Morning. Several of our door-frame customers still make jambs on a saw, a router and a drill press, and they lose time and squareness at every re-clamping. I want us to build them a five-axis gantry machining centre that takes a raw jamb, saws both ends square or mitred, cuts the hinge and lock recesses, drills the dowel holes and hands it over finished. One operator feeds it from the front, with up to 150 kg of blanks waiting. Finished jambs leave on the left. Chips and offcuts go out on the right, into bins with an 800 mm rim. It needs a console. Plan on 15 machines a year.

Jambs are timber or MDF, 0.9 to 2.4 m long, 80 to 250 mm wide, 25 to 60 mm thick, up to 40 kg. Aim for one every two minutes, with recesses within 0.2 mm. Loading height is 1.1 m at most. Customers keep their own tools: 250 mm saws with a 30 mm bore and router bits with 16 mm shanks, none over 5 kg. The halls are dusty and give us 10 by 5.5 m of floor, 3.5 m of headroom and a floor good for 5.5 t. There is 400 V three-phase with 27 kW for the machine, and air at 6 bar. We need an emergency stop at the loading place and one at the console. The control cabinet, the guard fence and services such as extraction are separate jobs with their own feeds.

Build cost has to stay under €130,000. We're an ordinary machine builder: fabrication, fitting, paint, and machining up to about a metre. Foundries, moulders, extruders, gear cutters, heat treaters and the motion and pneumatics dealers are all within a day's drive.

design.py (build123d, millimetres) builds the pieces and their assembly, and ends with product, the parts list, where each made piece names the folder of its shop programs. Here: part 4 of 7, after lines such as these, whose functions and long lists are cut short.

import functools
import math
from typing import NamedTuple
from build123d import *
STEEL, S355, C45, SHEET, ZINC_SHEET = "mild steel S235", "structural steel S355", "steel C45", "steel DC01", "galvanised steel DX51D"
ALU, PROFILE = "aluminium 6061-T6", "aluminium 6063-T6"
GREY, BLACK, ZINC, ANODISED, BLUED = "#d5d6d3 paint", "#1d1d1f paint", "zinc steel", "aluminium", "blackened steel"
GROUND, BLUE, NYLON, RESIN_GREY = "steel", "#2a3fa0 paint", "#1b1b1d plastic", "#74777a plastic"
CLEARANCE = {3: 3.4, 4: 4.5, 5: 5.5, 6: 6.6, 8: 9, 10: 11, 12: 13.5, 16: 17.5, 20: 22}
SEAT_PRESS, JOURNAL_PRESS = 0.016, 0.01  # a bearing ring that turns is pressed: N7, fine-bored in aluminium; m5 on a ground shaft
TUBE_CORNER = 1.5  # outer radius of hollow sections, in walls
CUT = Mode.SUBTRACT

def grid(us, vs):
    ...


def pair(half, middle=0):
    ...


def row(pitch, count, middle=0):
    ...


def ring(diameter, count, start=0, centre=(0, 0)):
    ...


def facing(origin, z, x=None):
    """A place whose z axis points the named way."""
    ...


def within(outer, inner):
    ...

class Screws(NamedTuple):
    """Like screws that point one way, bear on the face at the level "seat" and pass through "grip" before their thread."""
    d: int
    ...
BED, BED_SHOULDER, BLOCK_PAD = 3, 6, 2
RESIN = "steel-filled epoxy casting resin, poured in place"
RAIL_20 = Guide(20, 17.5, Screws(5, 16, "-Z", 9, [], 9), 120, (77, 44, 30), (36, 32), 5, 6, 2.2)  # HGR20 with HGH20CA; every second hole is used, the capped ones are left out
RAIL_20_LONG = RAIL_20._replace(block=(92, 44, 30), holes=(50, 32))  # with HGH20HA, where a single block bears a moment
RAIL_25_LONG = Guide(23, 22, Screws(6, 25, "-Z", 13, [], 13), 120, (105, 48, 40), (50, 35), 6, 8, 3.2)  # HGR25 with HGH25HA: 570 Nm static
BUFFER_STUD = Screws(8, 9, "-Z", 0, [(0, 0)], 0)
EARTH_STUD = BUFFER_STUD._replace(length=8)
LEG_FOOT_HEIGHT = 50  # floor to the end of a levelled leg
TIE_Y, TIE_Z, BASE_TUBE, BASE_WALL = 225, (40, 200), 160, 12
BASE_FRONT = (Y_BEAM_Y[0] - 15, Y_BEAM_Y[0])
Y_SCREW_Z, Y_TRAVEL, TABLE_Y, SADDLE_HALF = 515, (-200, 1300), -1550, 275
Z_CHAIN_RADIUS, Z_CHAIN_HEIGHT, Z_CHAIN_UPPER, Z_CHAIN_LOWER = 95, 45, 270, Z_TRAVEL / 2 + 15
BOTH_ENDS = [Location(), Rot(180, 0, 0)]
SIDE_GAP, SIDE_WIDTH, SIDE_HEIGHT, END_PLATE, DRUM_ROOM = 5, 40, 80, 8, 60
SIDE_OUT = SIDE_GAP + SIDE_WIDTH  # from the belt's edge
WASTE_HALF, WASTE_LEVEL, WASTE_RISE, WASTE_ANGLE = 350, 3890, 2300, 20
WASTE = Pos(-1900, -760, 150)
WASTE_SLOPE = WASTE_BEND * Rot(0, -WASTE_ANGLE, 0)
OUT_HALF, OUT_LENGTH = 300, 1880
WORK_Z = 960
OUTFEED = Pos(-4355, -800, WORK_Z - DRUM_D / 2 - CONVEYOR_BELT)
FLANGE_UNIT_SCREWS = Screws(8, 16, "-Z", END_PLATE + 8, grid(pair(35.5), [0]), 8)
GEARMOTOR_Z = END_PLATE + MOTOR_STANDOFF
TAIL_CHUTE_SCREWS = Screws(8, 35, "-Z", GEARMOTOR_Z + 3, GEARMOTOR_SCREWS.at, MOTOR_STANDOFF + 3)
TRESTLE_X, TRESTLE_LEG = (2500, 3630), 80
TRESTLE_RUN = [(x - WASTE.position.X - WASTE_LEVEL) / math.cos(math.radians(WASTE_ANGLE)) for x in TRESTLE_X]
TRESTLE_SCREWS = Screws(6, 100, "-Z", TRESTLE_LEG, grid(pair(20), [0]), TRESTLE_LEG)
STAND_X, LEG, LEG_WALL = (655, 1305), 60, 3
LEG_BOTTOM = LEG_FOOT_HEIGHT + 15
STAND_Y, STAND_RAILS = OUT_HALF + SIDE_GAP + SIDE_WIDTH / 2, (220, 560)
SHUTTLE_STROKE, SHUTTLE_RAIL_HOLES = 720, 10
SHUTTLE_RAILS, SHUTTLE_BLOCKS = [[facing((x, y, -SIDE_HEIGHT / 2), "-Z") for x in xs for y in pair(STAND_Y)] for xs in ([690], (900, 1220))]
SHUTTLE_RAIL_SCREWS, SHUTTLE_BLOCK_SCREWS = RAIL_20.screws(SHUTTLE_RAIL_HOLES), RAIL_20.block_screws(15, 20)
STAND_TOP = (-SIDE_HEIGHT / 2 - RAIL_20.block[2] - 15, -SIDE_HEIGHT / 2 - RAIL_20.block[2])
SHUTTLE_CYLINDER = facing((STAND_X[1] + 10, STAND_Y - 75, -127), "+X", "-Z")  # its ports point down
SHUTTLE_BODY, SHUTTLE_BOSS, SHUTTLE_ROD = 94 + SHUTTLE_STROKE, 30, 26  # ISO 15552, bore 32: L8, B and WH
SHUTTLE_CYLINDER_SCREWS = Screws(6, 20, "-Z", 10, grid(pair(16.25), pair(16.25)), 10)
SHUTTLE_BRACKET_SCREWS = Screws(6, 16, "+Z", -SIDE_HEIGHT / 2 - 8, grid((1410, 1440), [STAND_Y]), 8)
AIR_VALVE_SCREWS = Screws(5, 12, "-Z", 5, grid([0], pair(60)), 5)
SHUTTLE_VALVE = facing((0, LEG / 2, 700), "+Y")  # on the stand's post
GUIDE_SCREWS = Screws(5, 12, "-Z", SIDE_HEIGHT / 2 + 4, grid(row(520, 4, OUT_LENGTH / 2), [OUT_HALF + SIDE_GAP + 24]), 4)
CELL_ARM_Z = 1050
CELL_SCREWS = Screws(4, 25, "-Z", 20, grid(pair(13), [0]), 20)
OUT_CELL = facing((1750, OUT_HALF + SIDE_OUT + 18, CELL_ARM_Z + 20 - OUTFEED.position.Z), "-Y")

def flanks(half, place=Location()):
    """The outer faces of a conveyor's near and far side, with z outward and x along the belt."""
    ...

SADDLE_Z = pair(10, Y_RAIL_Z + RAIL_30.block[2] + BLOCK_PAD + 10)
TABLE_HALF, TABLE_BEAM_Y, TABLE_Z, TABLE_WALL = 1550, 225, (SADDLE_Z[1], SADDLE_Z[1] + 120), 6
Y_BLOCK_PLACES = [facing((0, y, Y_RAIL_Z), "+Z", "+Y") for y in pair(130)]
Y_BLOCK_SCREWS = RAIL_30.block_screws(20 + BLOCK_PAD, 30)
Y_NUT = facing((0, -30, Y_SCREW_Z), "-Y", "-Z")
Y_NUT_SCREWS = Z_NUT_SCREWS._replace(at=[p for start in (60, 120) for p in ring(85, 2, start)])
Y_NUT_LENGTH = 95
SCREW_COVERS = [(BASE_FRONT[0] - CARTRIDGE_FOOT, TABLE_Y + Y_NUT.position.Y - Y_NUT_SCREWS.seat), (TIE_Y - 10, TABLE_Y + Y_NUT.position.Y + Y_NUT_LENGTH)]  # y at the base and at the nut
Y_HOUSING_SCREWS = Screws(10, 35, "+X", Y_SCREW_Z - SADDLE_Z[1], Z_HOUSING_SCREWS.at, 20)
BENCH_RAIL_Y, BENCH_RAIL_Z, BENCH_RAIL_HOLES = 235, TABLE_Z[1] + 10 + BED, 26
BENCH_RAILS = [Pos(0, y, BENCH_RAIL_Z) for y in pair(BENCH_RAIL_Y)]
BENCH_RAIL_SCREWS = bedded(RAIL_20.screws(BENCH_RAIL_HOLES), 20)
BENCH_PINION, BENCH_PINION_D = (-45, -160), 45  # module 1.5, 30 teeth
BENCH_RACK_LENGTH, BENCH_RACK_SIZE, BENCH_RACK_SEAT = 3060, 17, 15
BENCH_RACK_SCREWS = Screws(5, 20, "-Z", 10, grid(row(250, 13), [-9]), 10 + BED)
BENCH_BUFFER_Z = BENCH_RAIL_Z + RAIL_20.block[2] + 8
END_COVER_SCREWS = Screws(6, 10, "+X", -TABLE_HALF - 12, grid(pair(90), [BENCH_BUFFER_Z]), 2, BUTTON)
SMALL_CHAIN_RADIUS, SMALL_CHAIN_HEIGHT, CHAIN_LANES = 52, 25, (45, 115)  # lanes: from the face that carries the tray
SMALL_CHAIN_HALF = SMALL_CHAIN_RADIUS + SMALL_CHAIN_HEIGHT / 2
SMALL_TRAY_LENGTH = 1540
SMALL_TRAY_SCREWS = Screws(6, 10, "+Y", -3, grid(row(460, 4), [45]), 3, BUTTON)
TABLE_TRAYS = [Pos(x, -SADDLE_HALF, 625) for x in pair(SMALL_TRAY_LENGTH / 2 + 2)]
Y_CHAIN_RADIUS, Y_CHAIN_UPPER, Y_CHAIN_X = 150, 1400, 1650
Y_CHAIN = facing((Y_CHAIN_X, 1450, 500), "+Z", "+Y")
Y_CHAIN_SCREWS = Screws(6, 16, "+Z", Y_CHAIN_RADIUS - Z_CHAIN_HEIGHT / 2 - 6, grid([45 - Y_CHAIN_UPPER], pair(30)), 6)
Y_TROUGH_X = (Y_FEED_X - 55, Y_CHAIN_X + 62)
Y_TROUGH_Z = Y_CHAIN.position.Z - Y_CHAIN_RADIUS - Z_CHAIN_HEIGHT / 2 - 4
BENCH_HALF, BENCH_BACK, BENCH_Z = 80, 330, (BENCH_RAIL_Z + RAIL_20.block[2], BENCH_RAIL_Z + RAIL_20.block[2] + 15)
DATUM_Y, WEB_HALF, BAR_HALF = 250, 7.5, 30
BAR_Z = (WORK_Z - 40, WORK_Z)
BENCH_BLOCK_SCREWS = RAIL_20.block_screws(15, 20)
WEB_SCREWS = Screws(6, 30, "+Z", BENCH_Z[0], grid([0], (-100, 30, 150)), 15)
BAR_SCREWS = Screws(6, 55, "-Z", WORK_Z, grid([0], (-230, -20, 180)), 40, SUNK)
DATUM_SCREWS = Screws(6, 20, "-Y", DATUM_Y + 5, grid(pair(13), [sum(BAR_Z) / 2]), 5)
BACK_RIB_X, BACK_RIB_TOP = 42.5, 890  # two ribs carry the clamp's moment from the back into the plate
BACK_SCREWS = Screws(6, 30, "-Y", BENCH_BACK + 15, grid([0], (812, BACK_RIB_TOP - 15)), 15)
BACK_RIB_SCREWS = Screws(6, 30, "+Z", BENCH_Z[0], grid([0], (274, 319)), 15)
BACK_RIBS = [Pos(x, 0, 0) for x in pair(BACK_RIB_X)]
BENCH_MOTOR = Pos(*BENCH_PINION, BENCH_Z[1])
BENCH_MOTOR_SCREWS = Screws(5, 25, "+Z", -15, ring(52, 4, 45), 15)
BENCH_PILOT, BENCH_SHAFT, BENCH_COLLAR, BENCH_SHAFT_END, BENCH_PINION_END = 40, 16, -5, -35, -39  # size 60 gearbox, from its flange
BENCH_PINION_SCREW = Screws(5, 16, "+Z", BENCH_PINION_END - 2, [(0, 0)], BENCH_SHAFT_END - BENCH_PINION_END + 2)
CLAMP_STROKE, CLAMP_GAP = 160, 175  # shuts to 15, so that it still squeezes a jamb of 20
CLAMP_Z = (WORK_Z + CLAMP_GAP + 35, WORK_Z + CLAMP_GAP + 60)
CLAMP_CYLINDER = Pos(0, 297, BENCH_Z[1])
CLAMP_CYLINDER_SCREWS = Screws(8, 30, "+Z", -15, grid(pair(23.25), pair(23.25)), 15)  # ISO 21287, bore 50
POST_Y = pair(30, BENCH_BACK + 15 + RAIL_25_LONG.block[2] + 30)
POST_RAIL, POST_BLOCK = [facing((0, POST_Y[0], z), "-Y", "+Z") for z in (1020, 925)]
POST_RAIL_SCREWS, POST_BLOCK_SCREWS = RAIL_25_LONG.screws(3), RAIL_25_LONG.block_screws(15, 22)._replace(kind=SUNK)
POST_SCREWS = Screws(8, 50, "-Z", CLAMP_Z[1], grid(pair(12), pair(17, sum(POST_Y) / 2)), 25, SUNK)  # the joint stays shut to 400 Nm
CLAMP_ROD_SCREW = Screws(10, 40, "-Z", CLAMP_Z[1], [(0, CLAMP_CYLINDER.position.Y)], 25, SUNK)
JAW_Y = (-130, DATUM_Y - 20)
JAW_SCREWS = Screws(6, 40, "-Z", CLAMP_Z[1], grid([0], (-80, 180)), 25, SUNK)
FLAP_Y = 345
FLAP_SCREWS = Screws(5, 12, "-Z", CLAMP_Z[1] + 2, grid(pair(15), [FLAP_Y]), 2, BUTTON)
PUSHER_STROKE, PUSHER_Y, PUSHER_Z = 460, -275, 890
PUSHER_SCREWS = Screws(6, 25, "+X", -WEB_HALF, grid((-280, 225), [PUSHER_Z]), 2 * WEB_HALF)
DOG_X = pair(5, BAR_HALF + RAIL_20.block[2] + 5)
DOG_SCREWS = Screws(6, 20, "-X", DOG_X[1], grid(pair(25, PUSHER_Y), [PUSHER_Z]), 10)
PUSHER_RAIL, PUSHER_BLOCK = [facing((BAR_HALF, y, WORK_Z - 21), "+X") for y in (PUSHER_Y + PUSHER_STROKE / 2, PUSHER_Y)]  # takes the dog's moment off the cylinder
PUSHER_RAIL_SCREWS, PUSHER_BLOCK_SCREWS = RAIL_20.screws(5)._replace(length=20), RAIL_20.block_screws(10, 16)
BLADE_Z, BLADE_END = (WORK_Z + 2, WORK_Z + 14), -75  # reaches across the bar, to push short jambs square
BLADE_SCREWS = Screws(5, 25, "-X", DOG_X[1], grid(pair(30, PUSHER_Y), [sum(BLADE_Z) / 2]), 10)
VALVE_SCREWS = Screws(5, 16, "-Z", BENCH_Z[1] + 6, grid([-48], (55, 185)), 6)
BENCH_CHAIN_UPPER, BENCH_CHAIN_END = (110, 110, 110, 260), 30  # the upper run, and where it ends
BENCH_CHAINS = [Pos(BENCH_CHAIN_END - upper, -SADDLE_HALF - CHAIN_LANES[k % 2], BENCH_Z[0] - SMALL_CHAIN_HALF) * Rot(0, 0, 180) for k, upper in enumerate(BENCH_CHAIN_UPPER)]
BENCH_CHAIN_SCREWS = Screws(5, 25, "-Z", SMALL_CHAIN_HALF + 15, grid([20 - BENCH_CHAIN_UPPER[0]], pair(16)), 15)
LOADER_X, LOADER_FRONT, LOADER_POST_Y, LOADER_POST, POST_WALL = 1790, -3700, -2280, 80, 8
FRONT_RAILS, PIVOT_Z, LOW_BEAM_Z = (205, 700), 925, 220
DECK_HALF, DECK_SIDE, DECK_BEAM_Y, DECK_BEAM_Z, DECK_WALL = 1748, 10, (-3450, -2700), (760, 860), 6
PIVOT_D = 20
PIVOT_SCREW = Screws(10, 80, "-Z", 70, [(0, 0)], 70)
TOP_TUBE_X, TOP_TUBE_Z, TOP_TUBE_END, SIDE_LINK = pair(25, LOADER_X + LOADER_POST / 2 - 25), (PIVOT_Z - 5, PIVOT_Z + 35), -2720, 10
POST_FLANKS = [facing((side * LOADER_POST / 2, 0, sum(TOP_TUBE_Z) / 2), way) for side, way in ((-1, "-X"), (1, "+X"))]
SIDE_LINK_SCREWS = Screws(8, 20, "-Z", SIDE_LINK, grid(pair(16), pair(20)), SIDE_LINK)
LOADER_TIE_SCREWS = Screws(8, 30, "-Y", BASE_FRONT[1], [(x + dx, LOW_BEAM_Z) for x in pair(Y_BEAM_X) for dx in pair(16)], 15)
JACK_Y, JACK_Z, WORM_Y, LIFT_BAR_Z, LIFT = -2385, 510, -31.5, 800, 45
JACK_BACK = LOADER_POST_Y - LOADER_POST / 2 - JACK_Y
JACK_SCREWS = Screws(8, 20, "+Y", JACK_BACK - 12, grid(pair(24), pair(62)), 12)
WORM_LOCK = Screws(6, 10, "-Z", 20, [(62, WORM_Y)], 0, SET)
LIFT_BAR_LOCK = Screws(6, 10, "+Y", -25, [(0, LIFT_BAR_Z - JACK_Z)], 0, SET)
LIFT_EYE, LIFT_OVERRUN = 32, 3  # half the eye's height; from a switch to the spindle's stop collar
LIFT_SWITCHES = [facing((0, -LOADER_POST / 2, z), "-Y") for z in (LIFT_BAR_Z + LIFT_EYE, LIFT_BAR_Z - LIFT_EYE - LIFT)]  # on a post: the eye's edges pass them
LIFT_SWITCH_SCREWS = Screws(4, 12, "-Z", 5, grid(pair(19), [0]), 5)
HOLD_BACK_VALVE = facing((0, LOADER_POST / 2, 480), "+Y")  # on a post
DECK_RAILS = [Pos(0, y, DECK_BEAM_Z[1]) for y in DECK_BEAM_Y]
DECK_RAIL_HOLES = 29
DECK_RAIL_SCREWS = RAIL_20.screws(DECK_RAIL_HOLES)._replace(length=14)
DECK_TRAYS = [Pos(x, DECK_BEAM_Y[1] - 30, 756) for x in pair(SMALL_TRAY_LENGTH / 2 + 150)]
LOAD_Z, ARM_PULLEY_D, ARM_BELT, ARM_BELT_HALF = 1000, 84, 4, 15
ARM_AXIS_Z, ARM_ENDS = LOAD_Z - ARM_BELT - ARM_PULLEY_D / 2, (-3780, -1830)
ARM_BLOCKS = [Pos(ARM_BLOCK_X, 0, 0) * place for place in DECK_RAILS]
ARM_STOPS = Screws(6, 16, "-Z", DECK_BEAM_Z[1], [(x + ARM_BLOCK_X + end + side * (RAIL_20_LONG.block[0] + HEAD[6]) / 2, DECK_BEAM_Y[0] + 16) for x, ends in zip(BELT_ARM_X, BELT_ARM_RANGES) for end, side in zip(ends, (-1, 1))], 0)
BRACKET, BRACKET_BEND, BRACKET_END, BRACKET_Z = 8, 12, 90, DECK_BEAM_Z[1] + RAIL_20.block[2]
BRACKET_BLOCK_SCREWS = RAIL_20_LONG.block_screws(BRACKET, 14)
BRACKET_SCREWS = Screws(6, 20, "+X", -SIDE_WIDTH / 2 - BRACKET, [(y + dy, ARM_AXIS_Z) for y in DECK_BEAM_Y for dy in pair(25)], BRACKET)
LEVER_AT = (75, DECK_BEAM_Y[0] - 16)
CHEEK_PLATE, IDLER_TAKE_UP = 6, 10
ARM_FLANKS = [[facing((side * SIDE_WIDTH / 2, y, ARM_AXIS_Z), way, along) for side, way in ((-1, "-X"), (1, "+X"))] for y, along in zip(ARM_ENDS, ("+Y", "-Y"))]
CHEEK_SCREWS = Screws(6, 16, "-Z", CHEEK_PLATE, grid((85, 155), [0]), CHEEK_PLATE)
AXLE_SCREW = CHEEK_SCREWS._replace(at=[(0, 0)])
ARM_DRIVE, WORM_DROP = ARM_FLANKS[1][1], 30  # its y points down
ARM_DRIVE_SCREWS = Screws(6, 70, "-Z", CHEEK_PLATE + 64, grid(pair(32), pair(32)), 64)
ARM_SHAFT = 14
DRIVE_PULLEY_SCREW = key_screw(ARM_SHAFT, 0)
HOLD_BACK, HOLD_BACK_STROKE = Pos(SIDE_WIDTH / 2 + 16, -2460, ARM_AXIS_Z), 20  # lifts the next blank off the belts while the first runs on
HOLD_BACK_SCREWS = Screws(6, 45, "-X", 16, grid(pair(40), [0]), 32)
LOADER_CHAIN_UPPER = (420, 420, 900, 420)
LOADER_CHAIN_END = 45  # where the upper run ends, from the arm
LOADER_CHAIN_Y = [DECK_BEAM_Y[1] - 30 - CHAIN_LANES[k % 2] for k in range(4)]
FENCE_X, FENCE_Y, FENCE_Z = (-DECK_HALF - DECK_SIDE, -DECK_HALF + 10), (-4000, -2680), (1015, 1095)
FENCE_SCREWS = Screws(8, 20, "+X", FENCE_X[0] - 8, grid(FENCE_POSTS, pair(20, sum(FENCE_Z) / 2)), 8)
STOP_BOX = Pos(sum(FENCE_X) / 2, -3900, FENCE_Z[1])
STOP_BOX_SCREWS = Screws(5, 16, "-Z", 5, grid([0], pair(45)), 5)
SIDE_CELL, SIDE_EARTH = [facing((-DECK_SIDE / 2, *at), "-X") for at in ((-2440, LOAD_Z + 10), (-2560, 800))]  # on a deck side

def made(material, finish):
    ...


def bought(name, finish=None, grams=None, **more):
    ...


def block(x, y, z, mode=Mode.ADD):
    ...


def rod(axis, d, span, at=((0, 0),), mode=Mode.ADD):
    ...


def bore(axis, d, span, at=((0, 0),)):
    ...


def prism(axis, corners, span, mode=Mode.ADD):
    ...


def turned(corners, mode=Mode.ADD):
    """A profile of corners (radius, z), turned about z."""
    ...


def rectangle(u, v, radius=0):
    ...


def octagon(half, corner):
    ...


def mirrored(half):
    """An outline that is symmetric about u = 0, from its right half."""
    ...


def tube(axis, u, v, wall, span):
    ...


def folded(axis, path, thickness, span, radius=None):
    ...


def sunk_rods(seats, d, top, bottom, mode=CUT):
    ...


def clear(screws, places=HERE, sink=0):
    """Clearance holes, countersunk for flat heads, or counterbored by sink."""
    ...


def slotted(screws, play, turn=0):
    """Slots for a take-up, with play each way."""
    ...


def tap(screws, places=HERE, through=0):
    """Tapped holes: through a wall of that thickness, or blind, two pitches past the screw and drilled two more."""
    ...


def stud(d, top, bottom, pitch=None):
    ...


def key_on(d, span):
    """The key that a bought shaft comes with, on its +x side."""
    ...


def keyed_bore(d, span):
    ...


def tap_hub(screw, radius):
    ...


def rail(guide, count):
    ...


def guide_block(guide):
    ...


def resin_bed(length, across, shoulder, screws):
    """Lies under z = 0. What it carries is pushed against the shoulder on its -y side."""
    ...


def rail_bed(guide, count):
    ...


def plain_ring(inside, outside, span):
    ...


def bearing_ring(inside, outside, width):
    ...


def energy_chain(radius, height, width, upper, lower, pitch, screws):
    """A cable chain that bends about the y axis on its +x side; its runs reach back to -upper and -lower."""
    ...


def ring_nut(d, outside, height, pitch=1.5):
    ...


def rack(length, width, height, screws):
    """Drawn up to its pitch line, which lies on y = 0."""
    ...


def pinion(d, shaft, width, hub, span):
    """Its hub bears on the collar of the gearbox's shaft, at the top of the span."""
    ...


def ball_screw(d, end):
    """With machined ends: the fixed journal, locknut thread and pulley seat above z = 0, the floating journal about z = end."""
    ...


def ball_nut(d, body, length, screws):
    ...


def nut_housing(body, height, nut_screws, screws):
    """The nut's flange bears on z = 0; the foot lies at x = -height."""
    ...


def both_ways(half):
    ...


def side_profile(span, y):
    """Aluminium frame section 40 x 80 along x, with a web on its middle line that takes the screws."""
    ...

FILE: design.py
@made(ZINC_SHEET, ZINC)
def make_tail_chute():
    """Closes the belt's tail, where the left offcuts land."""
    half, back, tip, height = WASTE_HALF + SIDE_OUT + GEARMOTOR_Z, -85, 260, (-60, 160)
    with BuildPart() as part:
        folded("Z", [(tip, -half), (back, -half), (back, half), (tip, half)], 3, height)
        prism("Y", [(tip, height[0]), (tip, 40), (90, height[0])], pair(half + 3), CUT)
        bore("Y", 40, pair(half + 3))
        clear(TAIL_CHUTE_SCREWS, flanks(WASTE_HALF))
    return part.part


def trestle_leg(k):
    """The near leg; the far one is the same."""
    side = flanks(WASTE_HALF, WASTE * WASTE_SLOPE * Pos(TRESTLE_RUN[k], 0, 0))[0]
    with BuildPart() as part:
        tube("Z", pair(TRESTLE_LEG / 2), pair(TRESTLE_LEG / 2), 5, (LEG_BOTTOM, round(side.position.Z) + 45))
        clear(TRESTLE_SCREWS, [Pos(-TRESTLE_X[k], TRESTLE_LEG / 2 - side.position.Y, 0) * side])
    return part.part


@made(PROFILE, ANODISED)
def make_short_trestle_leg():
    return trestle_leg(0)


@made(PROFILE, ANODISED)
def make_long_trestle_leg():
    return trestle_leg(1)


def leg_plug(size):
    with BuildPart() as part:
        prism("Z", rectangle(pair(size / 2), pair(size / 2), 5), (LEG_FOOT_HEIGHT, LEG_BOTTOM))
        bore("Z", 16, (LEG_FOOT_HEIGHT, LEG_BOTTOM))
    return part.part


@made(ALU, ANODISED)
def make_trestle_plug():
    return leg_plug(TRESTLE_LEG)


@made(STEEL, GREY)
def make_leg_plug():
    return leg_plug(LEG)


def rung(size, wall, length):
    """A square tube along x, with a vent underneath."""
    with BuildPart() as part:
        tube("X", pair(size / 2), pair(size / 2), wall, pair(length / 2))
        bore("Z", 6.5, (-size / 2, 0))
    return part.part


@made(PROFILE, "#6f7173 paint")
def make_trestle_rail():
    return rung(40, 3, TRESTLE_X[1] - TRESTLE_X[0] - TRESTLE_LEG)


@made(PROFILE, ANODISED)
def make_trestle_rung():
    return rung(40, 3, 2 * (WASTE_HALF + SIDE_OUT))


@made(STEEL, GREY)
def make_stand_top():
    """Lies on two legs and carries two guide blocks."""
    with BuildPart() as part:
        block((STAND_X[0] - LEG / 2, STAND_X[1] + LEG / 2), pair(LEG / 2), STAND_TOP)
        clear(SHUTTLE_BLOCK_SCREWS, [Pos(0, STAND_Y, 0) * place for place in SHUTTLE_BLOCKS[::2]])
    return part.part


@made(STEEL, GREY)
def make_stand_leg():
    with BuildPart() as part:
        tube("Z", pair(LEG / 2), pair(LEG / 2), LEG_WALL, (LEG_BOTTOM, OUTFEED.position.Z + STAND_TOP[0]))
        bore("Y", 6.5, (0, LEG), [(0, 120)])  # vent
    return part.part


@made(STEEL, GREY)
def make_stand_post():
    with BuildPart() as part:
        tube("Z", pair(LEG / 2), pair(LEG / 2), LEG_WALL, (STAND_RAILS[1], CELL_ARM_Z))
        tap(AIR_VALVE_SCREWS, [SHUTTLE_VALVE], LEG_WALL)
    return part.part


@made(STEEL, GREY)
def make_stand_rail():
    return rung(50, LEG_WALL, STAND_X[1] - STAND_X[0] - LEG)

@made(STEEL, GREY)
def make_stand_rung():
    return rung(50, LEG_WALL, 2 * STAND_Y - LEG)


@made(STEEL, GREY)
def make_shuttle_lug():
    """Welded to a leg; the cylinder's head is screwed to it."""
    span, leg = (0, SHUTTLE_CYLINDER_SCREWS.seat), STAND_Y - LEG / 2 - SHUTTLE_CYLINDER.position.Y
    with BuildPart() as part:
        prism("Z", mirrored([(32, -32, 8), (32, leg)]), span)
        bore("Z", SHUTTLE_BOSS + 0.5, span)
        clear(SHUTTLE_CYLINDER_SCREWS)
    return part.part


@made(STEEL, ZINC)
def make_shuttle_bracket():
    """Joins the cylinder's rod to the conveyor's far side."""
    x, y, z = SHUTTLE_CYLINDER.position + Vector(SHUTTLE_ROD, 0, 0)
    side = pair(SIDE_WIDTH / 2, STAND_Y)
    with BuildPart() as part:
        folded("Y", [(SHUTTLE_BRACKET_SCREWS.at[1][0] + 15, -SIDE_HEIGHT / 2), (x, -SIDE_HEIGHT / 2), (x, z - 25)], BRACKET, side, BRACKET_BEND)
        block((x, x + BRACKET), (y - 20, side[0]), pair(25, z))
        bore("X", CLEARANCE[10], (x, x + BRACKET), [(y, z)])
        clear(SHUTTLE_BRACKET_SCREWS)
    return part.part


SHUTTLE_GUIDE, SHUTTLE_AIR = "linear guide HGH20, 1140 long", f"air cylinder ISO 15552, bore 32, stroke {SHUTTLE_STROKE}, cushioned, with switches"


@bought(SHUTTLE_GUIDE, GROUND, round(1140 * RAIL_20.kg_a_metre))
def make_shuttle_rail():
    return rail(RAIL_20, SHUTTLE_RAIL_HOLES)


@bought(SHUTTLE_GUIDE, GROUND, 300)
def make_shuttle_block():
    return guide_block(RAIL_20)


@bought(SHUTTLE_AIR, ANODISED, 1800)
def make_shuttle_cylinder():
    with BuildPart() as part:
        prism("Z", octagon(22, 6), (-SHUTTLE_BODY, 0))
        for z in (-SHUTTLE_BODY, -28):
            prism("Z", rectangle(pair(23), pair(23), 4), (z, z + 28))
            rod("X", 14, (0, 38), [(0, z + 14)])  # port with its fitting
        rod("Z", SHUTTLE_BOSS - 0.1, (0, 18))
        bore("Z", 32, (28 - SHUTTLE_BODY, -28))
        bore("Z", 12.1, (-28, 18))
        tap(SHUTTLE_CYLINDER_SCREWS)
    return part.part


@bought(SHUTTLE_AIR, "chrome", 780)
def make_shuttle_rod():
    back, front = 28 - SHUTTLE_BODY, -28 - SHUTTLE_STROKE
    with BuildPart() as part:
        turned([(0, back), (15.95, back), (15.95, front), (6, front), (6, SHUTTLE_ROD), (0, SHUTTLE_ROD)])
        stud(10, SHUTTLE_ROD + 22, SHUTTLE_ROD, 1.25)
    return part.part


@bought("self-locking nut M10 x 1.25", ZINC, 11)
def make_shuttle_nut():
    return ring_nut(10, 18.5, 10, 1.25)


@made(STEEL, "#eeeeea paint")
def make_photocell_arm():
    with BuildPart() as part:
        tube("X", pair(20, OUT_CELL.position.Y + 20), pair(20, OUT_CELL.position.Z), 4, (STAND_X[1] - 240, OUT_CELL.position.X + 40))
        tap(CELL_SCREWS, [OUT_CELL], 4)
    return part.part


def photocell_body():
    prism("Z", rectangle(pair(20), pair(15), 3), (0, CELL_SCREWS.seat))
    clear(CELL_SCREWS)


@bought("photocell 24 V with background suppression, swivel head and M12 plug", NYLON, 70)
def make_outfeed_photocell():
    """Its head looks down across the belt."""
    with BuildPart() as part:
        photocell_body()
        sunk_rods([Pos(0, 0, 12) * Rot(22, 0, 0)], 14, 20, 0, Mode.ADD)
    return part.part


@made(PROFILE, ANODISED)
def make_outfeed_guide():
    y, z = OUT_HALF + SIDE_GAP, SIDE_HEIGHT / 2
    with BuildPart() as part:
        prism("X", [(y, z), (y + 40, z), (y + 40, z + 4), (y + 4, z + 4), (y + 4, z + 40), (y, z + 40)], (DRUM_ROOM, OUT_LENGTH - DRUM_ROOM))
        clear(GUIDE_SCREWS)
    return part.part


# ---- Table


@made(STEEL, GREY)
def make_table_beam():
    """Drilled for the trays on both, so that front and rear are alike."""
    with BuildPart() as part:
        tube("X", pair(50, -TABLE_BEAM_Y), TABLE_Z, TABLE_WALL, pair(TABLE_HALF))
        tap(SMALL_TRAY_SCREWS, TABLE_TRAYS, TABLE_WALL)
    return part.part


@made(STEEL, GREY)
def make_bench_rail_seat():
    with BuildPart() as part:
        block(pair(TABLE_HALF - 10), pair(20), (-10 - BED, -BED))
        tap(BENCH_RAIL_SCREWS, through=10)
    return part.part


@made(STEEL, GREY)
def make_bench_rack_seat():
    """Raises the rack to within the length of the gearboxes' shafts."""
    with BuildPart() as part:
        block(pair(BENCH_RACK_LENGTH / 2), (-27, -2), (-BENCH_RACK_SEAT - BED, -BED))
        tap(BENCH_RACK_SCREWS)
    return part.part


@made(STEEL, GREY)
def make_saddle():
    with BuildPart() as part:
        prism("Z", rectangle(pair(130), pair(SADDLE_HALF), 8), SADDLE_Z)
        clear(Y_BLOCK_SCREWS, Y_BLOCK_PLACES)
    return part.part


@made(STEEL, GREY)
def make_nut_saddle():
    with BuildPart() as part:
        prism("Z", rectangle(pair(75), pair(SADDLE_HALF), 8), SADDLE_Z)
        clear(Y_HOUSING_SCREWS, [Y_NUT])
    return part.part


@made(STEEL, GREY)
def make_table_end():
    with BuildPart() as part:
        prism("X", mirrored([(SADDLE_HALF, TABLE_Z[0], 5), (SADDLE_HALF, TABLE_Z[1] + 5, 5), (120, BENCH_BUFFER_Z + 20, 20)]), pair(5))
        bore("X", BUFFER_STUD.d, pair(5), [(0, BENCH_BUFFER_Z)])
        bore("X", END_COVER_SCREWS.d, pair(5), END_COVER_SCREWS.at)
        bore("X", 60, pair(5), grid(pair(TABLE_BEAM_Y), [sum(TABLE_Z) / 2]))  # vents the beams
    return part.part


@made(SHEET, GREY)
def make_table_end_cover():
    """Sheds the left offcuts clear of the table."""
    x = -TABLE_HALF - 10
    with BuildPart() as part:
        folded("Y", [(x - 95, 650), (x, 735), (x, BENCH_BUFFER_Z + 18)], 2, pair(SADDLE_HALF))
        clear(END_COVER_SCREWS)
    return part.part


@made(STEEL, GREY)
def make_y_chain_bracket():
    z, y = Y_CHAIN.position.Z + Y_CHAIN_SCREWS.seat, Y_CHAIN.position.Y + Y_CHAIN_SCREWS.at[0][0]
    with BuildPart() as part:
        prism("Z", [(TABLE_HALF + 10, y - 70), (Y_CHAIN_X + 55, y - 40, 10), (Y_CHAIN_X + 55, y + 40, 10), (TABLE_HALF + 10, y + 70)], (z, z + 6))
        clear(Y_CHAIN_SCREWS, [Y_CHAIN])
    return part.part


@bought("energy chain 45 x 110, radius 150", NYLON, 3600)
def make_y_chain():
    return energy_chain(Y_CHAIN_RADIUS, Z_CHAIN_HEIGHT, 110, Y_CHAIN_UPPER, 300, 67, Y_CHAIN_SCREWS)


@made(STEEL, BLACK)
def make_y_chain_post():
    with BuildPart() as part:
        block(pair(60, sum(Y_TROUGH_X) / 2), pair(7.5, TIE_Y), (TIE_Z[1], Y_TROUGH_Z))
    return part.part


@made(STEEL, BLACK)
def make_y_chain_trough():
    """Carries the chain's standing run over the whole stroke, and the leads that feed it."""
    left, right = Y_TROUGH_X
    with BuildPart() as part:
        folded("Y", [(left, Y_TROUGH_Z + 30), (left, Y_TROUGH_Z), (right, Y_TROUGH_Z), (right, Y_TROUGH_Z + 30)], 3, pair(590))
    return part.part


@made(ZINC_SHEET, ZINC)
def make_small_tray():
    """Hangs on a face at y = 0."""
    with BuildPart() as part:
        folded("X", [(-160, 25), (-160, 0), (0, 0), (0, 65)], 3, pair(SMALL_TRAY_LENGTH / 2))
        clear(SMALL_TRAY_SCREWS)
    return part.part


Y_BALL_SCREW = "ball screw 40 x 40 with flange nut, wipers and oil cartridge, machined ends"
BENCH_GUIDE, BENCH_RACK_SET = "linear guide HGH20, 3060 long, blocks with double scrapers and oil cartridges", "rack set, module 1.5, 30-tooth pinions"


@bought(Y_BALL_SCREW, GROUND, 22000)
def make_y_screw():
    return ball_screw(40, BASE_FRONT[0] - TIE_Y)


@bought(Y_BALL_SCREW, GROUND, 2100)
def make_y_nut():
    return ball_nut(40, 70, Y_NUT_LENGTH, Y_NUT_SCREWS)


def screw_cover(k):
    """A coil of strip that stands between the nut and a bearing and telescopes; its turns are drawn as steps."""
    length, turns = abs(SCREW_COVERS[k][1] - SCREW_COVERS[k][0]), 12
    steps = [(33 - n / 2, length * end / turns) for n in range(turns) for end in (n, n + 1)]
    with BuildPart() as part:
        turned([(25, 0), *steps, (25, length)])
    return part.part


@bought("telescopic spiral spring cover for a 40 screw, 150 to 1900 long, preloaded", BLUED, 2600)
def make_front_screw_cover():
    return screw_cover(0)


@bought("telescopic spiral spring cover for a 40 screw, 150 to 2000 long, preloaded", BLUED, 2700)
def make_rear_screw_cover():
    return screw_cover(1)


@made(STEEL, BLUED)
def make_y_nut_housing():
    return nut_housing(70, SADDLE_Z[0] - Y_SCREW_Z, Y_NUT_SCREWS, Y_HOUSING_SCREWS)


@bought(BENCH_GUIDE, GROUND, round(3060 * RAIL_20.kg_a_metre))
def make_bench_rail():
    return rail(RAIL_20, BENCH_RAIL_HOLES)


@bought(BENCH_GUIDE, GROUND, 300)
def make_bench_block():
    return guide_block(RAIL_20)


@bought(RESIN, RESIN_GREY, 520, material="resin")
def make_bench_rail_bed():
    return rail_bed(RAIL_20, BENCH_RAIL_HOLES)


@bought(BENCH_RACK_SET, BLUED, 6300)
def make_bench_rack():
    return rack(BENCH_RACK_LENGTH, BENCH_RACK_SIZE, BENCH_RACK_SIZE, BENCH_RACK_SCREWS)


@bought(RESIN, RESIN_GREY, 400, material="resin")
def make_bench_rack_bed():
    """Cast with the front rail's bed from one master, whose shoulders set the mesh."""
    return resin_bed(BENCH_RACK_LENGTH, (-BENCH_RACK_SIZE, -2), 3, BENCH_RACK_SCREWS)


@bought(BENCH_RACK_SET, BLUED, 230)
def make_bench_pinion():
    with BuildPart() as part:
        pinion(BENCH_PINION_D, BENCH_SHAFT, 16, 30, (BENCH_PINION_END, BENCH_COLLAR))
    return part.part


@bought("shaft end washer 5.3 x 25 x 2", ZINC, 7)
def make_bench_end_washer():
    return plain_ring(5.3, 25, (BENCH_PINION_SCREW.seat, BENCH_PINION_END))


# ---- Benches


@made(ALU, ANODISED)
def make_bench_plate():
    with BuildPart() as part:
        prism("Z", mirrored([(30, -SADDLE_HALF - CHAIN_LANES[1] - 30, 8), (30, -305, 10), (BENCH_HALF, -280, 10), (BENCH_HALF, BENCH_BACK)]), BENCH_Z)
        bore("Z", BENCH_PILOT, BENCH_Z, [BENCH_PINION])
        clear(BENCH_BLOCK_SCREWS, BENCH_RAILS)
        clear(WEB_SCREWS)
        clear(BENCH_MOTOR_SCREWS, [BENCH_MOTOR])
        clear(CLAMP_CYLINDER_SCREWS, [CLAMP_CYLINDER])
        clear(BENCH_CHAIN_SCREWS, BENCH_CHAINS[:2])
        clear(BACK_RIB_SCREWS, BACK_RIBS)
        tap(VALVE_SCREWS, through=15)
    return part.part


@made(ALU, ANODISED)
def make_bench_web():
    with BuildPart() as part:
        prism("X", [(-200, BENCH_Z[1]), (200, BENCH_Z[1]), (DATUM_Y, 850, 10), (DATUM_Y, BAR_Z[0]), (-310, BAR_Z[0]), (-310, 865, 10)], pair(WEB_HALF))
        for y in pair(80, 10):
            prism("X", rectangle(pair(55, y), (812, 862), 20), pair(WEB_HALF), CUT)
        tap(WEB_SCREWS)
        tap(BAR_SCREWS)
        clear(PUSHER_SCREWS)
    return part.part


@made(ALU, ANODISED)
def make_support_bar():
    with BuildPart() as part:
        block(pair(BAR_HALF), (-350, DATUM_Y), BAR_Z)
        clear(BAR_SCREWS)
        tap(DATUM_SCREWS)
        tap(PUSHER_RAIL_SCREWS, [PUSHER_RAIL])
    return part.part


@made(STEEL, BLUED)
def make_datum_stop():
    with BuildPart() as part:
        prism("Y", rectangle(pair(BAR_HALF), (BAR_Z[0], WORK_Z + 45), 5), (DATUM_Y, DATUM_SCREWS.seat))
        clear(DATUM_SCREWS)
    return part.part


@made(ALU, ANODISED)
def make_bench_back():
    with BuildPart() as part:
        prism("Y", mirrored([(60, BENCH_Z[0], 4), (60, BACK_RIB_TOP, 10), (32, WORK_Z + 10, 6)]), (BENCH_BACK, BACK_SCREWS.seat))
        clear(BACK_SCREWS, BACK_RIBS)
        clear(POST_BLOCK_SCREWS, [POST_BLOCK])
    return part.part


@made(ALU, ANODISED)
def make_back_rib():
    foot, (near, far) = BENCH_Z[1], pair(11, CLAMP_CYLINDER.position.Y)
    notch = [(near, foot), (near, foot + 24, 6), (far, foot + 24, 6), (far, foot)]  # for the cylinder's lower port
    with BuildPart() as part:
        prism("X", [(262, foot), *notch, (BENCH_BACK, foot), (BENCH_BACK, BACK_RIB_TOP), (300, BACK_RIB_TOP, 5), (262, 815, 10)], pair(7.5))
        tap(BACK_SCREWS)
        tap(BACK_RIB_SCREWS)
    return part.part


@made(ALU, BLACK)
def make_clamp_post():
    with BuildPart() as part:
        block(pair(25), POST_Y, (860, CLAMP_Z[0]))
        tap(POST_RAIL_SCREWS, [POST_RAIL])
        tap(POST_SCREWS)
    return part.part


@made(STEEL, "#3b3a38 paint")
def make_clamp_bar():
    with BuildPart() as part:
        block(pair(25), (JAW_Y[0] - 20, POST_Y[1]), CLAMP_Z)
        clear(POST_SCREWS)
        clear(CLAMP_ROD_SCREW)
        clear(JAW_SCREWS)
        tap(FLAP_SCREWS)
    return part.part


@made(ALU, ANODISED)
def make_jaw():
    with BuildPart() as part:
        block(pair(20), JAW_Y, (CLAMP_Z[0] - 25, CLAMP_Z[0]))
        tap(JAW_SCREWS)
    return part.part


@made("rubber NBR", "#33302c rubber")
def make_jaw_pad():
    with BuildPart() as part:
        prism("Z", rectangle(pair(20), JAW_Y, 4), (WORK_Z + CLAMP_GAP, CLAMP_Z[0] - 25))
    return part.part


@made(SHEET, "#55544e paint")
def make_chip_flap():
    with BuildPart() as part:
        folded("Y", [(-25, CLAMP_Z[1]), (80, CLAMP_Z[1]), (200, CLAMP_Z[1] - 95)], 2, pair(83))
        clear(FLAP_SCREWS, [Pos(0, -FLAP_Y, 0)])
    return part.part


@made(ALU, ANODISED)
def make_pusher_dog():
    with BuildPart() as part:
        prism("X", rectangle(pair(40, PUSHER_Y), (PUSHER_Z - 18, BLADE_Z[1]), 4), DOG_X)
        clear(DOG_SCREWS)
        clear(PUSHER_BLOCK_SCREWS, [PUSHER_BLOCK])
        clear(BLADE_SCREWS)
    return part.part


@made(ALU, ANODISED)
def make_pusher_blade():
    back, face = pair(40, PUSHER_Y)
    with BuildPart() as part:
        prism("Z", [(DOG_X[0], back), (DOG_X[0], face), (BLADE_END, face, 4), (BLADE_END, face - 25, 4), (BAR_HALF, back, 10)], BLADE_Z)
        tap(BLADE_SCREWS)
    return part.part


BENCH_DRIVE = "servo motor 400 W with brake, absolute encoder and right-angle planetary gearbox 60, 20:1, shaft 16 in taper-roller bearings, 3 kN radial"
CLAMP_AIR, PUSHER_AIR, POST_GUIDE = "compact air cylinder ISO 21287, bore 50, stroke 160, G1/8, with switches", "rodless air cylinder, bore 25, stroke 460, with switches", "linear guide HGH25, 300 long"
PUSHER_GUIDE = "linear guide HGH20, 540 long, block with double scrapers"


@bought(BENCH_DRIVE, BLACK, 3300)
def make_bench_motor():
    with BuildPart() as part:
        prism("Z", octagon(32, 5), (0, 100))
        prism("Y", [(u, v + 68) for u, v in octagon(30, 6)], (32, 180))
        rod("Z", BENCH_PILOT - 0.04, (-3, 0))
        turned([(0, -3), (11.05, -3), (11.05, 19.95), (15.05, 19.95), (15.05, 45.05), (0, 45.05)], CUT)
        tap(BENCH_MOTOR_SCREWS)
    return part.part


@bought(BENCH_DRIVE, GROUND, 300)
def make_bench_motor_shaft():
    r = BENCH_SHAFT / 2
    with BuildPart() as part:
        turned([(0, BENCH_SHAFT_END), (r - 0.5, BENCH_SHAFT_END), (r, BENCH_SHAFT_END + 0.5), (r, BENCH_COLLAR), (11, BENCH_COLLAR), (11, 20), (15, 20), (15, 45), (0, 45)])
        key_on(BENCH_SHAFT, (BENCH_SHAFT_END + 2, BENCH_COLLAR - 2))
        tap(BENCH_PINION_SCREW)
    return part.part


@bought(CLAMP_AIR, ANODISED, 1300)
def make_clamp_cylinder():
    with BuildPart() as part:
        prism("Z", octagon(32, 6), (0, CLAMP_STROKE + 55))
        for z in (12, CLAMP_STROKE + 43):
            rod("X", 14, (-46, 0), [(0, z)])  # port with its fitting
        bore("Z", 50, (25, CLAMP_STROKE + 45))
        bore("Z", 16.1, (CLAMP_STROKE + 45, CLAMP_STROKE + 55))
        tap(CLAMP_CYLINDER_SCREWS)
    return part.part


@bought(CLAMP_AIR, "chrome", 520)
def make_clamp_piston():
    with BuildPart() as part:
        rod("Z", 49.9, (CLAMP_STROKE + 25, CLAMP_STROKE + 45))
        rod("Z", 16, (CLAMP_STROKE + 45, CLAMP_Z[0] - BENCH_Z[1]))
        tap(CLAMP_ROD_SCREW, [CLAMP_CYLINDER.inverse()])
    return part.part


@bought(PUSHER_AIR, ANODISED, 1500)
def make_pusher_cylinder():
    with BuildPart() as part:
        block((WEB_HALF, WEB_HALF + 42), (PUSHER_Y - 65, PUSHER_Y + PUSHER_STROKE + 65), pair(20, PUSHER_Z))
        run = (PUSHER_Y - 45, PUSHER_Y + PUSHER_STROKE + 45)
        bore("Y", 20.1, run, [(WEB_HALF + 28, PUSHER_Z)])
        block((WEB_HALF + 28, WEB_HALF + 42), run, pair(3.05, PUSHER_Z), CUT)
        tap(PUSHER_SCREWS, through=13)
    return part.part


@bought(PUSHER_AIR, BLACK, 250)
def make_pusher_slider():
    with BuildPart() as part:
        rod("Y", 20, pair(45, PUSHER_Y), [(WEB_HALF + 28, PUSHER_Z)])
        block((WEB_HALF + 28, WEB_HALF + 43), pair(45, PUSHER_Y), pair(3, PUSHER_Z))
        block((WEB_HALF + 42.1, DOG_X[0]), pair(45, PUSHER_Y), pair(18, PUSHER_Z))
        tap(DOG_SCREWS, through=10.4)
    return part.part


@bought(PUSHER_GUIDE, GROUND, round(540 * RAIL_20.kg_a_metre))
def make_pusher_rail():
    return rail(RAIL_20, len(PUSHER_RAIL_SCREWS.at))


@bought(PUSHER_GUIDE, GROUND, 300)
def make_pusher_block():
    return guide_block(RAIL_20)


@bought(POST_GUIDE, GROUND, 960)
def make_post_rail():
    return rail(RAIL_25_LONG, 3)


@bought(POST_GUIDE, GROUND, 690)
def make_post_block():
    return guide_block(RAIL_25_LONG)


@bought("valve block, two 5/2 valves 24 V with check valves and fieldbus inputs", "#8fa0c8 plastic", 650)
def make_valve_block():
    with BuildPart() as part:
        block((-76, -20), (45, 195), (BENCH_Z[1], VALVE_SCREWS.seat))
        block((-76, -20), (68, 172), (BENCH_Z[1], BENCH_Z[1] + 30))
        for y in row(34, 3, 120):
            block((-72, -24), pair(14, y), (BENCH_Z[1] + 30, BENCH_Z[1] + 85))
        clear(VALVE_SCREWS)
    return part.part


def bench_chain(k):
    upper = BENCH_CHAIN_UPPER[k]
    return energy_chain(SMALL_CHAIN_RADIUS, SMALL_CHAIN_HEIGHT, 60, upper, upper + 400, 46, BENCH_CHAIN_SCREWS._replace(at=grid([20 - upper], pair(16))))


@bought("energy chain 25 x 60, radius 52, 780 long", NYLON, 600)
def make_bench_chain():
    return bench_chain(0)


@bought("energy chain 25 x 60, radius 52, 1080 long", NYLON, 830)
def make_long_bench_chain():
    return bench_chain(3)


# ---- Loader


@made(STEEL, GREY)
def make_loader_leg():
    with BuildPart() as part:
        tube("Z", pair(LEG / 2), pair(LEG / 2), LEG_WALL, (LEG_BOTTOM, PIVOT_Z - 35))
        bore("Y", 6.5, (0, LEG), [(0, 120)])  # vent
    return part.part


@made(STEEL, BLACK)
def make_pivot_block():
    with BuildPart() as part:
        block(pair(LEG / 2), pair(LEG / 2), pair(35, PIVOT_Z))
        bore("X", PIVOT_D, pair(LEG / 2), [(0, PIVOT_Z)])
    return part.part


@made(C45, ZINC)
def make_pivot_sleeve():
    hole = CLEARANCE[PIVOT_SCREW.d] / 2
    with BuildPart() as part:
        turned([(hole, 0), (9.4, 0), (PIVOT_D / 2 - 0.04, 0.6), (PIVOT_D / 2 - 0.04, 63), (16, 63), (16, PIVOT_SCREW.seat), (hole, PIVOT_SCREW.seat)])
    return part.part


@made(STEEL, GREY)
def make_front_rail():
    return rung(40, LEG_WALL, 2 * LOADER_X - LEG)


@made(STEEL, GREY)
def make_front_strut():
    return rung(40, LEG_WALL, FRONT_RAILS[1] - FRONT_RAILS[0] - 40)


@made(STEEL, GREY)
def make_loader_post():
    with BuildPart() as part:
        tube("Z", pair(LOADER_POST / 2), pair(LOADER_POST / 2), POST_WALL, (15, 1050))
        tap(JACK_SCREWS, [Pos(0, JACK_Y - LOADER_POST_Y, JACK_Z)], POST_WALL)
        tap(SIDE_LINK_SCREWS, POST_FLANKS, POST_WALL)
        tap(LIFT_SWITCH_SCREWS, LIFT_SWITCHES, POST_WALL)
        tap(AIR_VALVE_SCREWS, [HOLD_BACK_VALVE], POST_WALL)
    return part.part


@made(STEEL, GREY)
def make_post_cap():
    with BuildPart() as part:
        prism("Z", rectangle(pair(LOADER_POST / 2), pair(LOADER_POST / 2), TUBE_CORNER * POST_WALL), (1050, 1055))
    return part.part


@made(STEEL, GREY)
def make_post_foot():
    with BuildPart() as part:
        prism("Z", rectangle(pair(55), (-230, 300), 15), (0, 15))
        bore("Z", 17.5, (0, 15), grid([0], (-200, 270)))  # floor anchors
    return part.part


@made(STEEL, GREY)
def make_post_gusset():
    with BuildPart() as part:
        prism("X", [(LOADER_POST / 2, 15), (175, 15), (175, 30), (LOADER_POST / 2 + 15, 160), (LOADER_POST / 2, 160)], pair(5))
    return part.part


@made(STEEL, GREY)
def make_low_beam():
    with BuildPart() as part:
        tube("X", pair(30, LOADER_POST_Y), pair(60, LOW_BEAM_Z), 5, pair(LOADER_X - LOADER_POST / 2))
        bore("Z", 6.5, (0, LOW_BEAM_Z), [(0, LOADER_POST_Y)])  # vent
    return part.part


@made(STEEL, GREY)
def make_loader_tie():
    with BuildPart() as part:
        block(pair(30), (LOADER_POST_Y + 30, BASE_FRONT[0]), pair(7.5, LOW_BEAM_Z))
        tap(LOADER_TIE_SCREWS._replace(at=grid(pair(16), [LOW_BEAM_Z])))
    return part.part


JACK = "pair of worm-gearbox screw jacks 5 kN, 1 mm a turn, with stop collars and brake motor 0.37 kW 400 V"


def jack(motor):
    with BuildPart() as part:
        block(pair(50), (-58, JACK_BACK), pair(42))
        block(pair(40), (JACK_SCREWS.seat, JACK_BACK), pair(75))
        rod("Z", 40, (-60, 70))
        if motor:
            rod("X", 100, (-230, -50), [(WORM_Y, 0)])
        bore("Z", 30.1, pair(80))
        bore("X", 30.1, pair(50), [(WORM_Y, 0)])
        clear(JACK_SCREWS)
    return part.part


@bought(JACK, BLUE, 8500)
def make_driving_jack():
    return jack(True)


@bought(JACK, BLUE, 3800)
def make_driven_jack():
    return jack(False)


@bought(JACK, GROUND, 450)
def make_jack_worm():
    with BuildPart() as part:
        rod("X", 30, (-49.9, 51), [(WORM_Y, 0)])
        rod("X", 36, (51, 73), [(WORM_Y, 0)])
        bore("X", 20.04, (-50, 73), [(WORM_Y, 0)])
        tap(WORM_LOCK._replace(seat=18), through=9)
    return part.part


@bought(JACK, BLUED, 3900)
def make_jack_spindle():
    eye = LIFT_BAR_Z - JACK_Z
    with BuildPart() as part:
        rod("Z", 30, (-70, 1045 - JACK_Z))
        for z in (-70 - LIFT_OVERRUN, 70 + LIFT + LIFT_OVERRUN):
            rod("Z", 44, (z, z + 10))  # stop collar
        block(pair(25), pair(25), pair(LIFT_EYE, eye))
        bore("X", 30.04, pair(25), [(0, eye)])
        tap(LIFT_BAR_LOCK, through=11)
    return part.part


@bought("inductive limit switch 24 V, range 8, with M8 plug", "#e3c51c plastic", 45)
def make_lift_switch():
    with BuildPart() as part:
        prism("Z", rectangle(pair(26), pair(9), 3), (0, LIFT_SWITCH_SCREWS.seat))
        prism("Z", rectangle(pair(12), pair(9), 2), (0, 36))  # senses the eye across 4 of air
        clear(LIFT_SWITCH_SCREWS)
    return part.part


@made(C45, GROUND)
def make_jack_shaft():
    with BuildPart() as part:
        rod("X", 20, (-LOADER_X - 40, LOADER_X + 73))
    return part.part


@made(STEEL, GREY)
def make_shaft_bracket():
    """Stands on the low beam; its x points up."""
    foot, (back, front) = LOW_BEAM_Z + 60 - JACK_Z, pair(22, JACK_Y + WORM_Y - LOADER_POST_Y)
    with BuildPart() as part:
        prism("Z", [(foot, back), (62, -35, 20), (62, 35, 20), (-50, 35, 30), (foot, front)], (0, END_PLATE))
        bore("Z", 26, (0, END_PLATE))
        tap(FLANGE_UNIT_SCREWS, through=END_PLATE)
    return part.part


@made(C45, GROUND)
def make_lift_bar():
    with BuildPart() as part:
        rod("X", 30, pair(LOADER_X + 25))
    return part.part


@made(STEEL, GREY)
def make_deck_side():
    span, back = pair(DECK_SIDE / 2), JACK_Y + 50
    with BuildPart() as part:
        prism("X", [(LOADER_FRONT - 35, PIVOT_Z - 45, 20), (-3540, 745, 30), (back, 745, 15), (back, 1060, 15), (-2470, 1060, 30), (-2720, 980), (LOADER_FRONT - 35, 980, 20)], span)
        prism("X", rectangle(pair(28, JACK_Y), pair(15.15, LIFT_BAR_Z), 10), span, CUT)
        bore("X", PIVOT_SCREW.d, span, [(LOADER_FRONT, PIVOT_Z)])
        bore("X", 40, span, grid(DECK_BEAM_Y, [sum(DECK_BEAM_Z) / 2]))  # vents the beams
        sunk_rods([SIDE_CELL], 13, 0, -DECK_SIDE)
        tap(CELL_SCREWS, [SIDE_CELL], DECK_SIDE)
        tap(EARTH_STUD, [SIDE_EARTH], DECK_SIDE)
    return part.part


@bought("diffuse photocell 24 V with M12 plug", NYLON, 60)
def make_loader_photocell():
    """Looks through the deck's side at the first blank's end. The hold-back pads rise once its width has passed, and the belts run on for a set time."""
    with BuildPart() as part:
        photocell_body()
        rod("Z", 12, (2 - DECK_SIDE, CELL_SCREWS.seat + 5))
    return part.part


@made(STEEL, GREY)
def make_deck_top_tube():
    with BuildPart() as part:
        tube("Y", pair(25), TOP_TUBE_Z, 4, (LOADER_FRONT + LEG / 2, TOP_TUBE_END))
    return part.part


@made(STEEL, GREY)
def make_side_link():
    """Passes outside the jack, from the top tube to the post."""
    z = sum(TOP_TUBE_Z) / 2
    with BuildPart() as part:
        prism("X", rectangle((TOP_TUBE_END - 150, LOADER_POST_Y + 35), pair(35, z), 8), pair(SIDE_LINK / 2))
        clear(SIDE_LINK_SCREWS, [facing((-SIDE_LINK / 2, LOADER_POST_Y, z), "+X")])
    return part.part


def deck_beam(k):
    with BuildPart() as part:
        tube("X", pair(30, DECK_BEAM_Y[k]), DECK_BEAM_Z, DECK_WALL, pair(DECK_HALF))
        tap(DECK_RAIL_SCREWS, [DECK_RAILS[k]], DECK_WALL)
        if k:
            tap(SMALL_TRAY_SCREWS, DECK_TRAYS, DECK_WALL)
        else:
            tap(ARM_STOPS, through=DECK_WALL)
    return part.part


@made(STEEL, GREY)
def make_front_deck_beam():
    return deck_beam(0)


@made(STEEL, GREY)
def make_rear_deck_beam():
    return deck_beam(1)


@made(STEEL, BLACK)
def make_fence_post():
    with BuildPart() as part:
        prism("X", [(-20, 925), (20, 925), (20, FENCE_Z[1], 5), (-20, FENCE_Z[1], 5)], (FENCE_SCREWS.seat, FENCE_X[0]))
        clear(FENCE_SCREWS._replace(at=grid([0], pair(20, sum(FENCE_Z) / 2))))
    return part.part


@made(ALU, ANODISED)
def make_fence():
    with BuildPart() as part:
        block(FENCE_X, FENCE_Y, FENCE_Z)
        tap(FENCE_SCREWS, through=20)
        tap(STOP_BOX_SCREWS, [STOP_BOX])
    return part.part


STOP_STATION = "emergency stop station, two channels"


@bought(STOP_STATION, "#e3c51c plastic", 180)
def make_stop_box():
    with BuildPart() as part:
        block(pair(20), pair(54), (0, STOP_BOX_SCREWS.seat))
        prism("Z", rectangle(pair(36), pair(36), 8), (0, 68))
        clear(STOP_BOX_SCREWS)
    return part.part


def mushroom(z):
    return [(0, z), (11, z), (11, z + 14), (20, z + 14), (20, z + 22), (14, z + 28), (0, z + 30)]


@bought(STOP_STATION, "#c0281e plastic", 30)
def make_stop_knob():
    with BuildPart() as part:
        turned(mushroom(68))
    return part.part


DECK_GUIDE, ARM_GEARMOTOR = "linear guide HGH20, 3420 long", "geared induction motor 0.12 kW 400 V, worm 40:1, shaft 14"

@bought(DECK_GUIDE, BLUED, round(3420 * RAIL_20.kg_a_metre))
def make_deck_rail():
    return rail(RAIL_20, DECK_RAIL_HOLES)


@bought(DECK_GUIDE, GROUND, 390)
def make_deck_block():
    return guide_block(RAIL_20_LONG)


def arm_bracket(k):
    folded("Y", [(-SIDE_WIDTH / 2 - BRACKET, ARM_AXIS_Z + 20), (-SIDE_WIDTH / 2 - BRACKET, BRACKET_Z), (BRACKET_END, BRACKET_Z)], BRACKET, pair(45, DECK_BEAM_Y[k]), BRACKET_BEND)
    clear(BRACKET_BLOCK_SCREWS, [ARM_BLOCKS[k]])
    clear(BRACKET_SCREWS)


@made(STEEL, GREY)
def make_front_bracket():
    with BuildPart() as part:
        arm_bracket(0)
        bore("Z", 8, (BRACKET_Z, BRACKET_Z + BRACKET), [LEVER_AT])
    return part.part


def loader_chain_place(k):
    return Pos(LOADER_CHAIN_END + LOADER_CHAIN_UPPER[k], LOADER_CHAIN_Y[k], BRACKET_Z - SMALL_CHAIN_HALF)


def loader_chain_screws(k):
    return Screws(5, 16, "-Z", SMALL_CHAIN_HALF + BRACKET, grid([20 - LOADER_CHAIN_UPPER[k]], pair(16)), BRACKET)


LOADER_CHAIN_SCREWS = loader_chain_screws(0)


@made(STEEL, GREY)
def make_rear_bracket():
    with BuildPart() as part:
        arm_bracket(1)
        block((LOADER_CHAIN_END, BRACKET_END), (LOADER_CHAIN_Y[1] - 30, DECK_BEAM_Y[1] - 45), (BRACKET_Z, BRACKET_Z + BRACKET))
        clear(LOADER_CHAIN_SCREWS, [loader_chain_place(k) for k in (0, 1)])
    return part.part


@bought("clamping lever M8 x 45 with brass tip", "#f0762a plastic", 90)
def make_clamp_lever():
    with BuildPart() as part:
        stud(8, 45, 0)
        turned([(0, 45), (11, 45), (9, 68), (0, 68)])
        prism("X", [(0, 54), (0, 66), (-72, 82, 4), (-74, 72, 4)], pair(6))
    return part.part


@made(PROFILE, ANODISED)
def make_belt_arm():
    """Lies along x, about its middle."""
    into = (Pos(0, sum(ARM_ENDS) / 2, ARM_AXIS_Z) * Rot(0, 0, 90)).inverse()
    with BuildPart() as part:
        side_profile(pair((ARM_ENDS[1] - ARM_ENDS[0]) / 2 - 55), 0)
        tap(CHEEK_SCREWS, within([into], [*ARM_FLANKS[0], ARM_DRIVE]))
        tap(BRACKET_SCREWS, [into])
        tap(HOLD_BACK_SCREWS, [into * HOLD_BACK])
    return part.part


HOLD_BACK_AIR = f"guided stopper cylinder, bore 25, stroke {HOLD_BACK_STROKE}, spring return, with rubber-faced plate"


@bought(HOLD_BACK_AIR, ANODISED, 480)
def make_hold_back_cylinder():
    with BuildPart() as part:
        prism("Z", rectangle(pair(16), pair(50), 3), (-40, 24))
        bore("Z", 25, (-34, -4))
        bore("Z", 10.1, (-4, 24))
        bore("Z", 8.1, (-34, 24), grid([0], pair(24)))
        clear(HOLD_BACK_SCREWS)
    return part.part


@bought(HOLD_BACK_AIR, BLACK, 190)
def make_hold_back_pad():
    top = LOAD_Z - ARM_AXIS_Z - HOLD_BACK_STROKE / 2
    with BuildPart() as part:
        rod("Z", 24.9, (-34, -4 - HOLD_BACK_STROKE))
        rod("Z", 10, (-34, top))
        rod("Z", 8, (-30, top), grid([0], pair(24)))
        prism("Z", rectangle(pair(14), pair(60), 4), (top - 10, top))
    return part.part


@made(STEEL, BLACK)
def make_idler_cheek():
    with BuildPart() as part:
        prism("Z", [(-42, -42, 41), (45, -42, 30), (175, -16, 5), (175, 16, 5), (45, 42, 30), (-42, 42, 41)], (0, CHEEK_PLATE))
        slotted(CHEEK_SCREWS, IDLER_TAKE_UP)
        clear(AXLE_SCREW)
    return part.part


@made(STEEL, ZINC)
def make_drive_cheek():
    with BuildPart() as part:
        prism("Z", rectangle((-42, 175), pair(42), 8), (0, CHEEK_PLATE))
        bore("Z", 26, (0, CHEEK_PLATE))
        clear(CHEEK_SCREWS)
        tap(ARM_DRIVE_SCREWS, through=CHEEK_PLATE)
    return part.part


def pulley_rim():
    """The belt runs between two low flanges."""
    r = ARM_PULLEY_D / 2
    return [(r + 2, -18), (r + 2, -16), (r, -16), (r, 16), (r + 2, 16), (r + 2, 18)]


@made(ALU, ANODISED)
def make_idler_pulley():
    seat = (32 - SEAT_PRESS) / 2
    with BuildPart() as part:
        turned([(14, -9), (seat, -9), (seat, -17.5), (seat + 0.5, -18), *pulley_rim(), (seat + 0.5, 18), (seat, 17.5), (seat, 9), (14, 9)])
    return part.part


@made(C45, BLUED)
def make_idler_axle():
    half = SIDE_WIDTH / 2
    with BuildPart() as part:
        turned(both_ways([(9.5, 9), (7.49, 9), (7.49, half - 0.5), (7, half), (0, half)]))
        tap(AXLE_SCREW, [end * Pos(0, 0, half) for end in BOTH_ENDS])
    return part.part


@bought("spacer ring 15 x 20 x 2", GROUND, 2)
def make_idler_spacer():
    with BuildPart() as part:
        rod("Z", 20, (9, 11))
        bore("Z", 15.1, (9, 11))
    return part.part


@bought("BEARING 6002")
def make_idler_bearing_outer():
    return bearing_ring(20.5, 32, 9)


@bought("BEARING 6002")
def make_idler_bearing_inner():
    return bearing_ring(15, 20.4, 9)


@made(ALU, ANODISED)
def make_drive_pulley():
    with BuildPart() as part:
        turned([(0, -18), *pulley_rim(), (0, 18)])
        keyed_bore(ARM_SHAFT, pair(18))
        tap_hub(DRIVE_PULLEY_SCREW, ARM_PULLEY_D / 2)
    return part.part


@bought(ARM_GEARMOTOR, BLUE, 1200)
def make_arm_gearbox():
    span = (CHEEK_PLATE, ARM_DRIVE_SCREWS.seat)
    with BuildPart() as part:
        prism("Z", rectangle(pair(42), (-42, 58), 8), span)
        rod("X", 80, (42, 62), [(WORM_DROP, 58)])
        bore("Z", 14.1, (span[0], 30))
        bore("Z", 44.1, (29.95, 46.05))
        clear(ARM_DRIVE_SCREWS)
    return part.part


@bought(ARM_GEARMOTOR, "#b9bcc2 paint", 3300)
def make_arm_motor():
    with BuildPart() as part:
        rod("Y", 84, (62, 210))
        prism("Y", [p for tip, root in zip(ring(96, 18), ring(82, 18, 10)) for p in (tip, root)], (72, 165))
        rod("Y", 96, (165, 205))
    return part.part
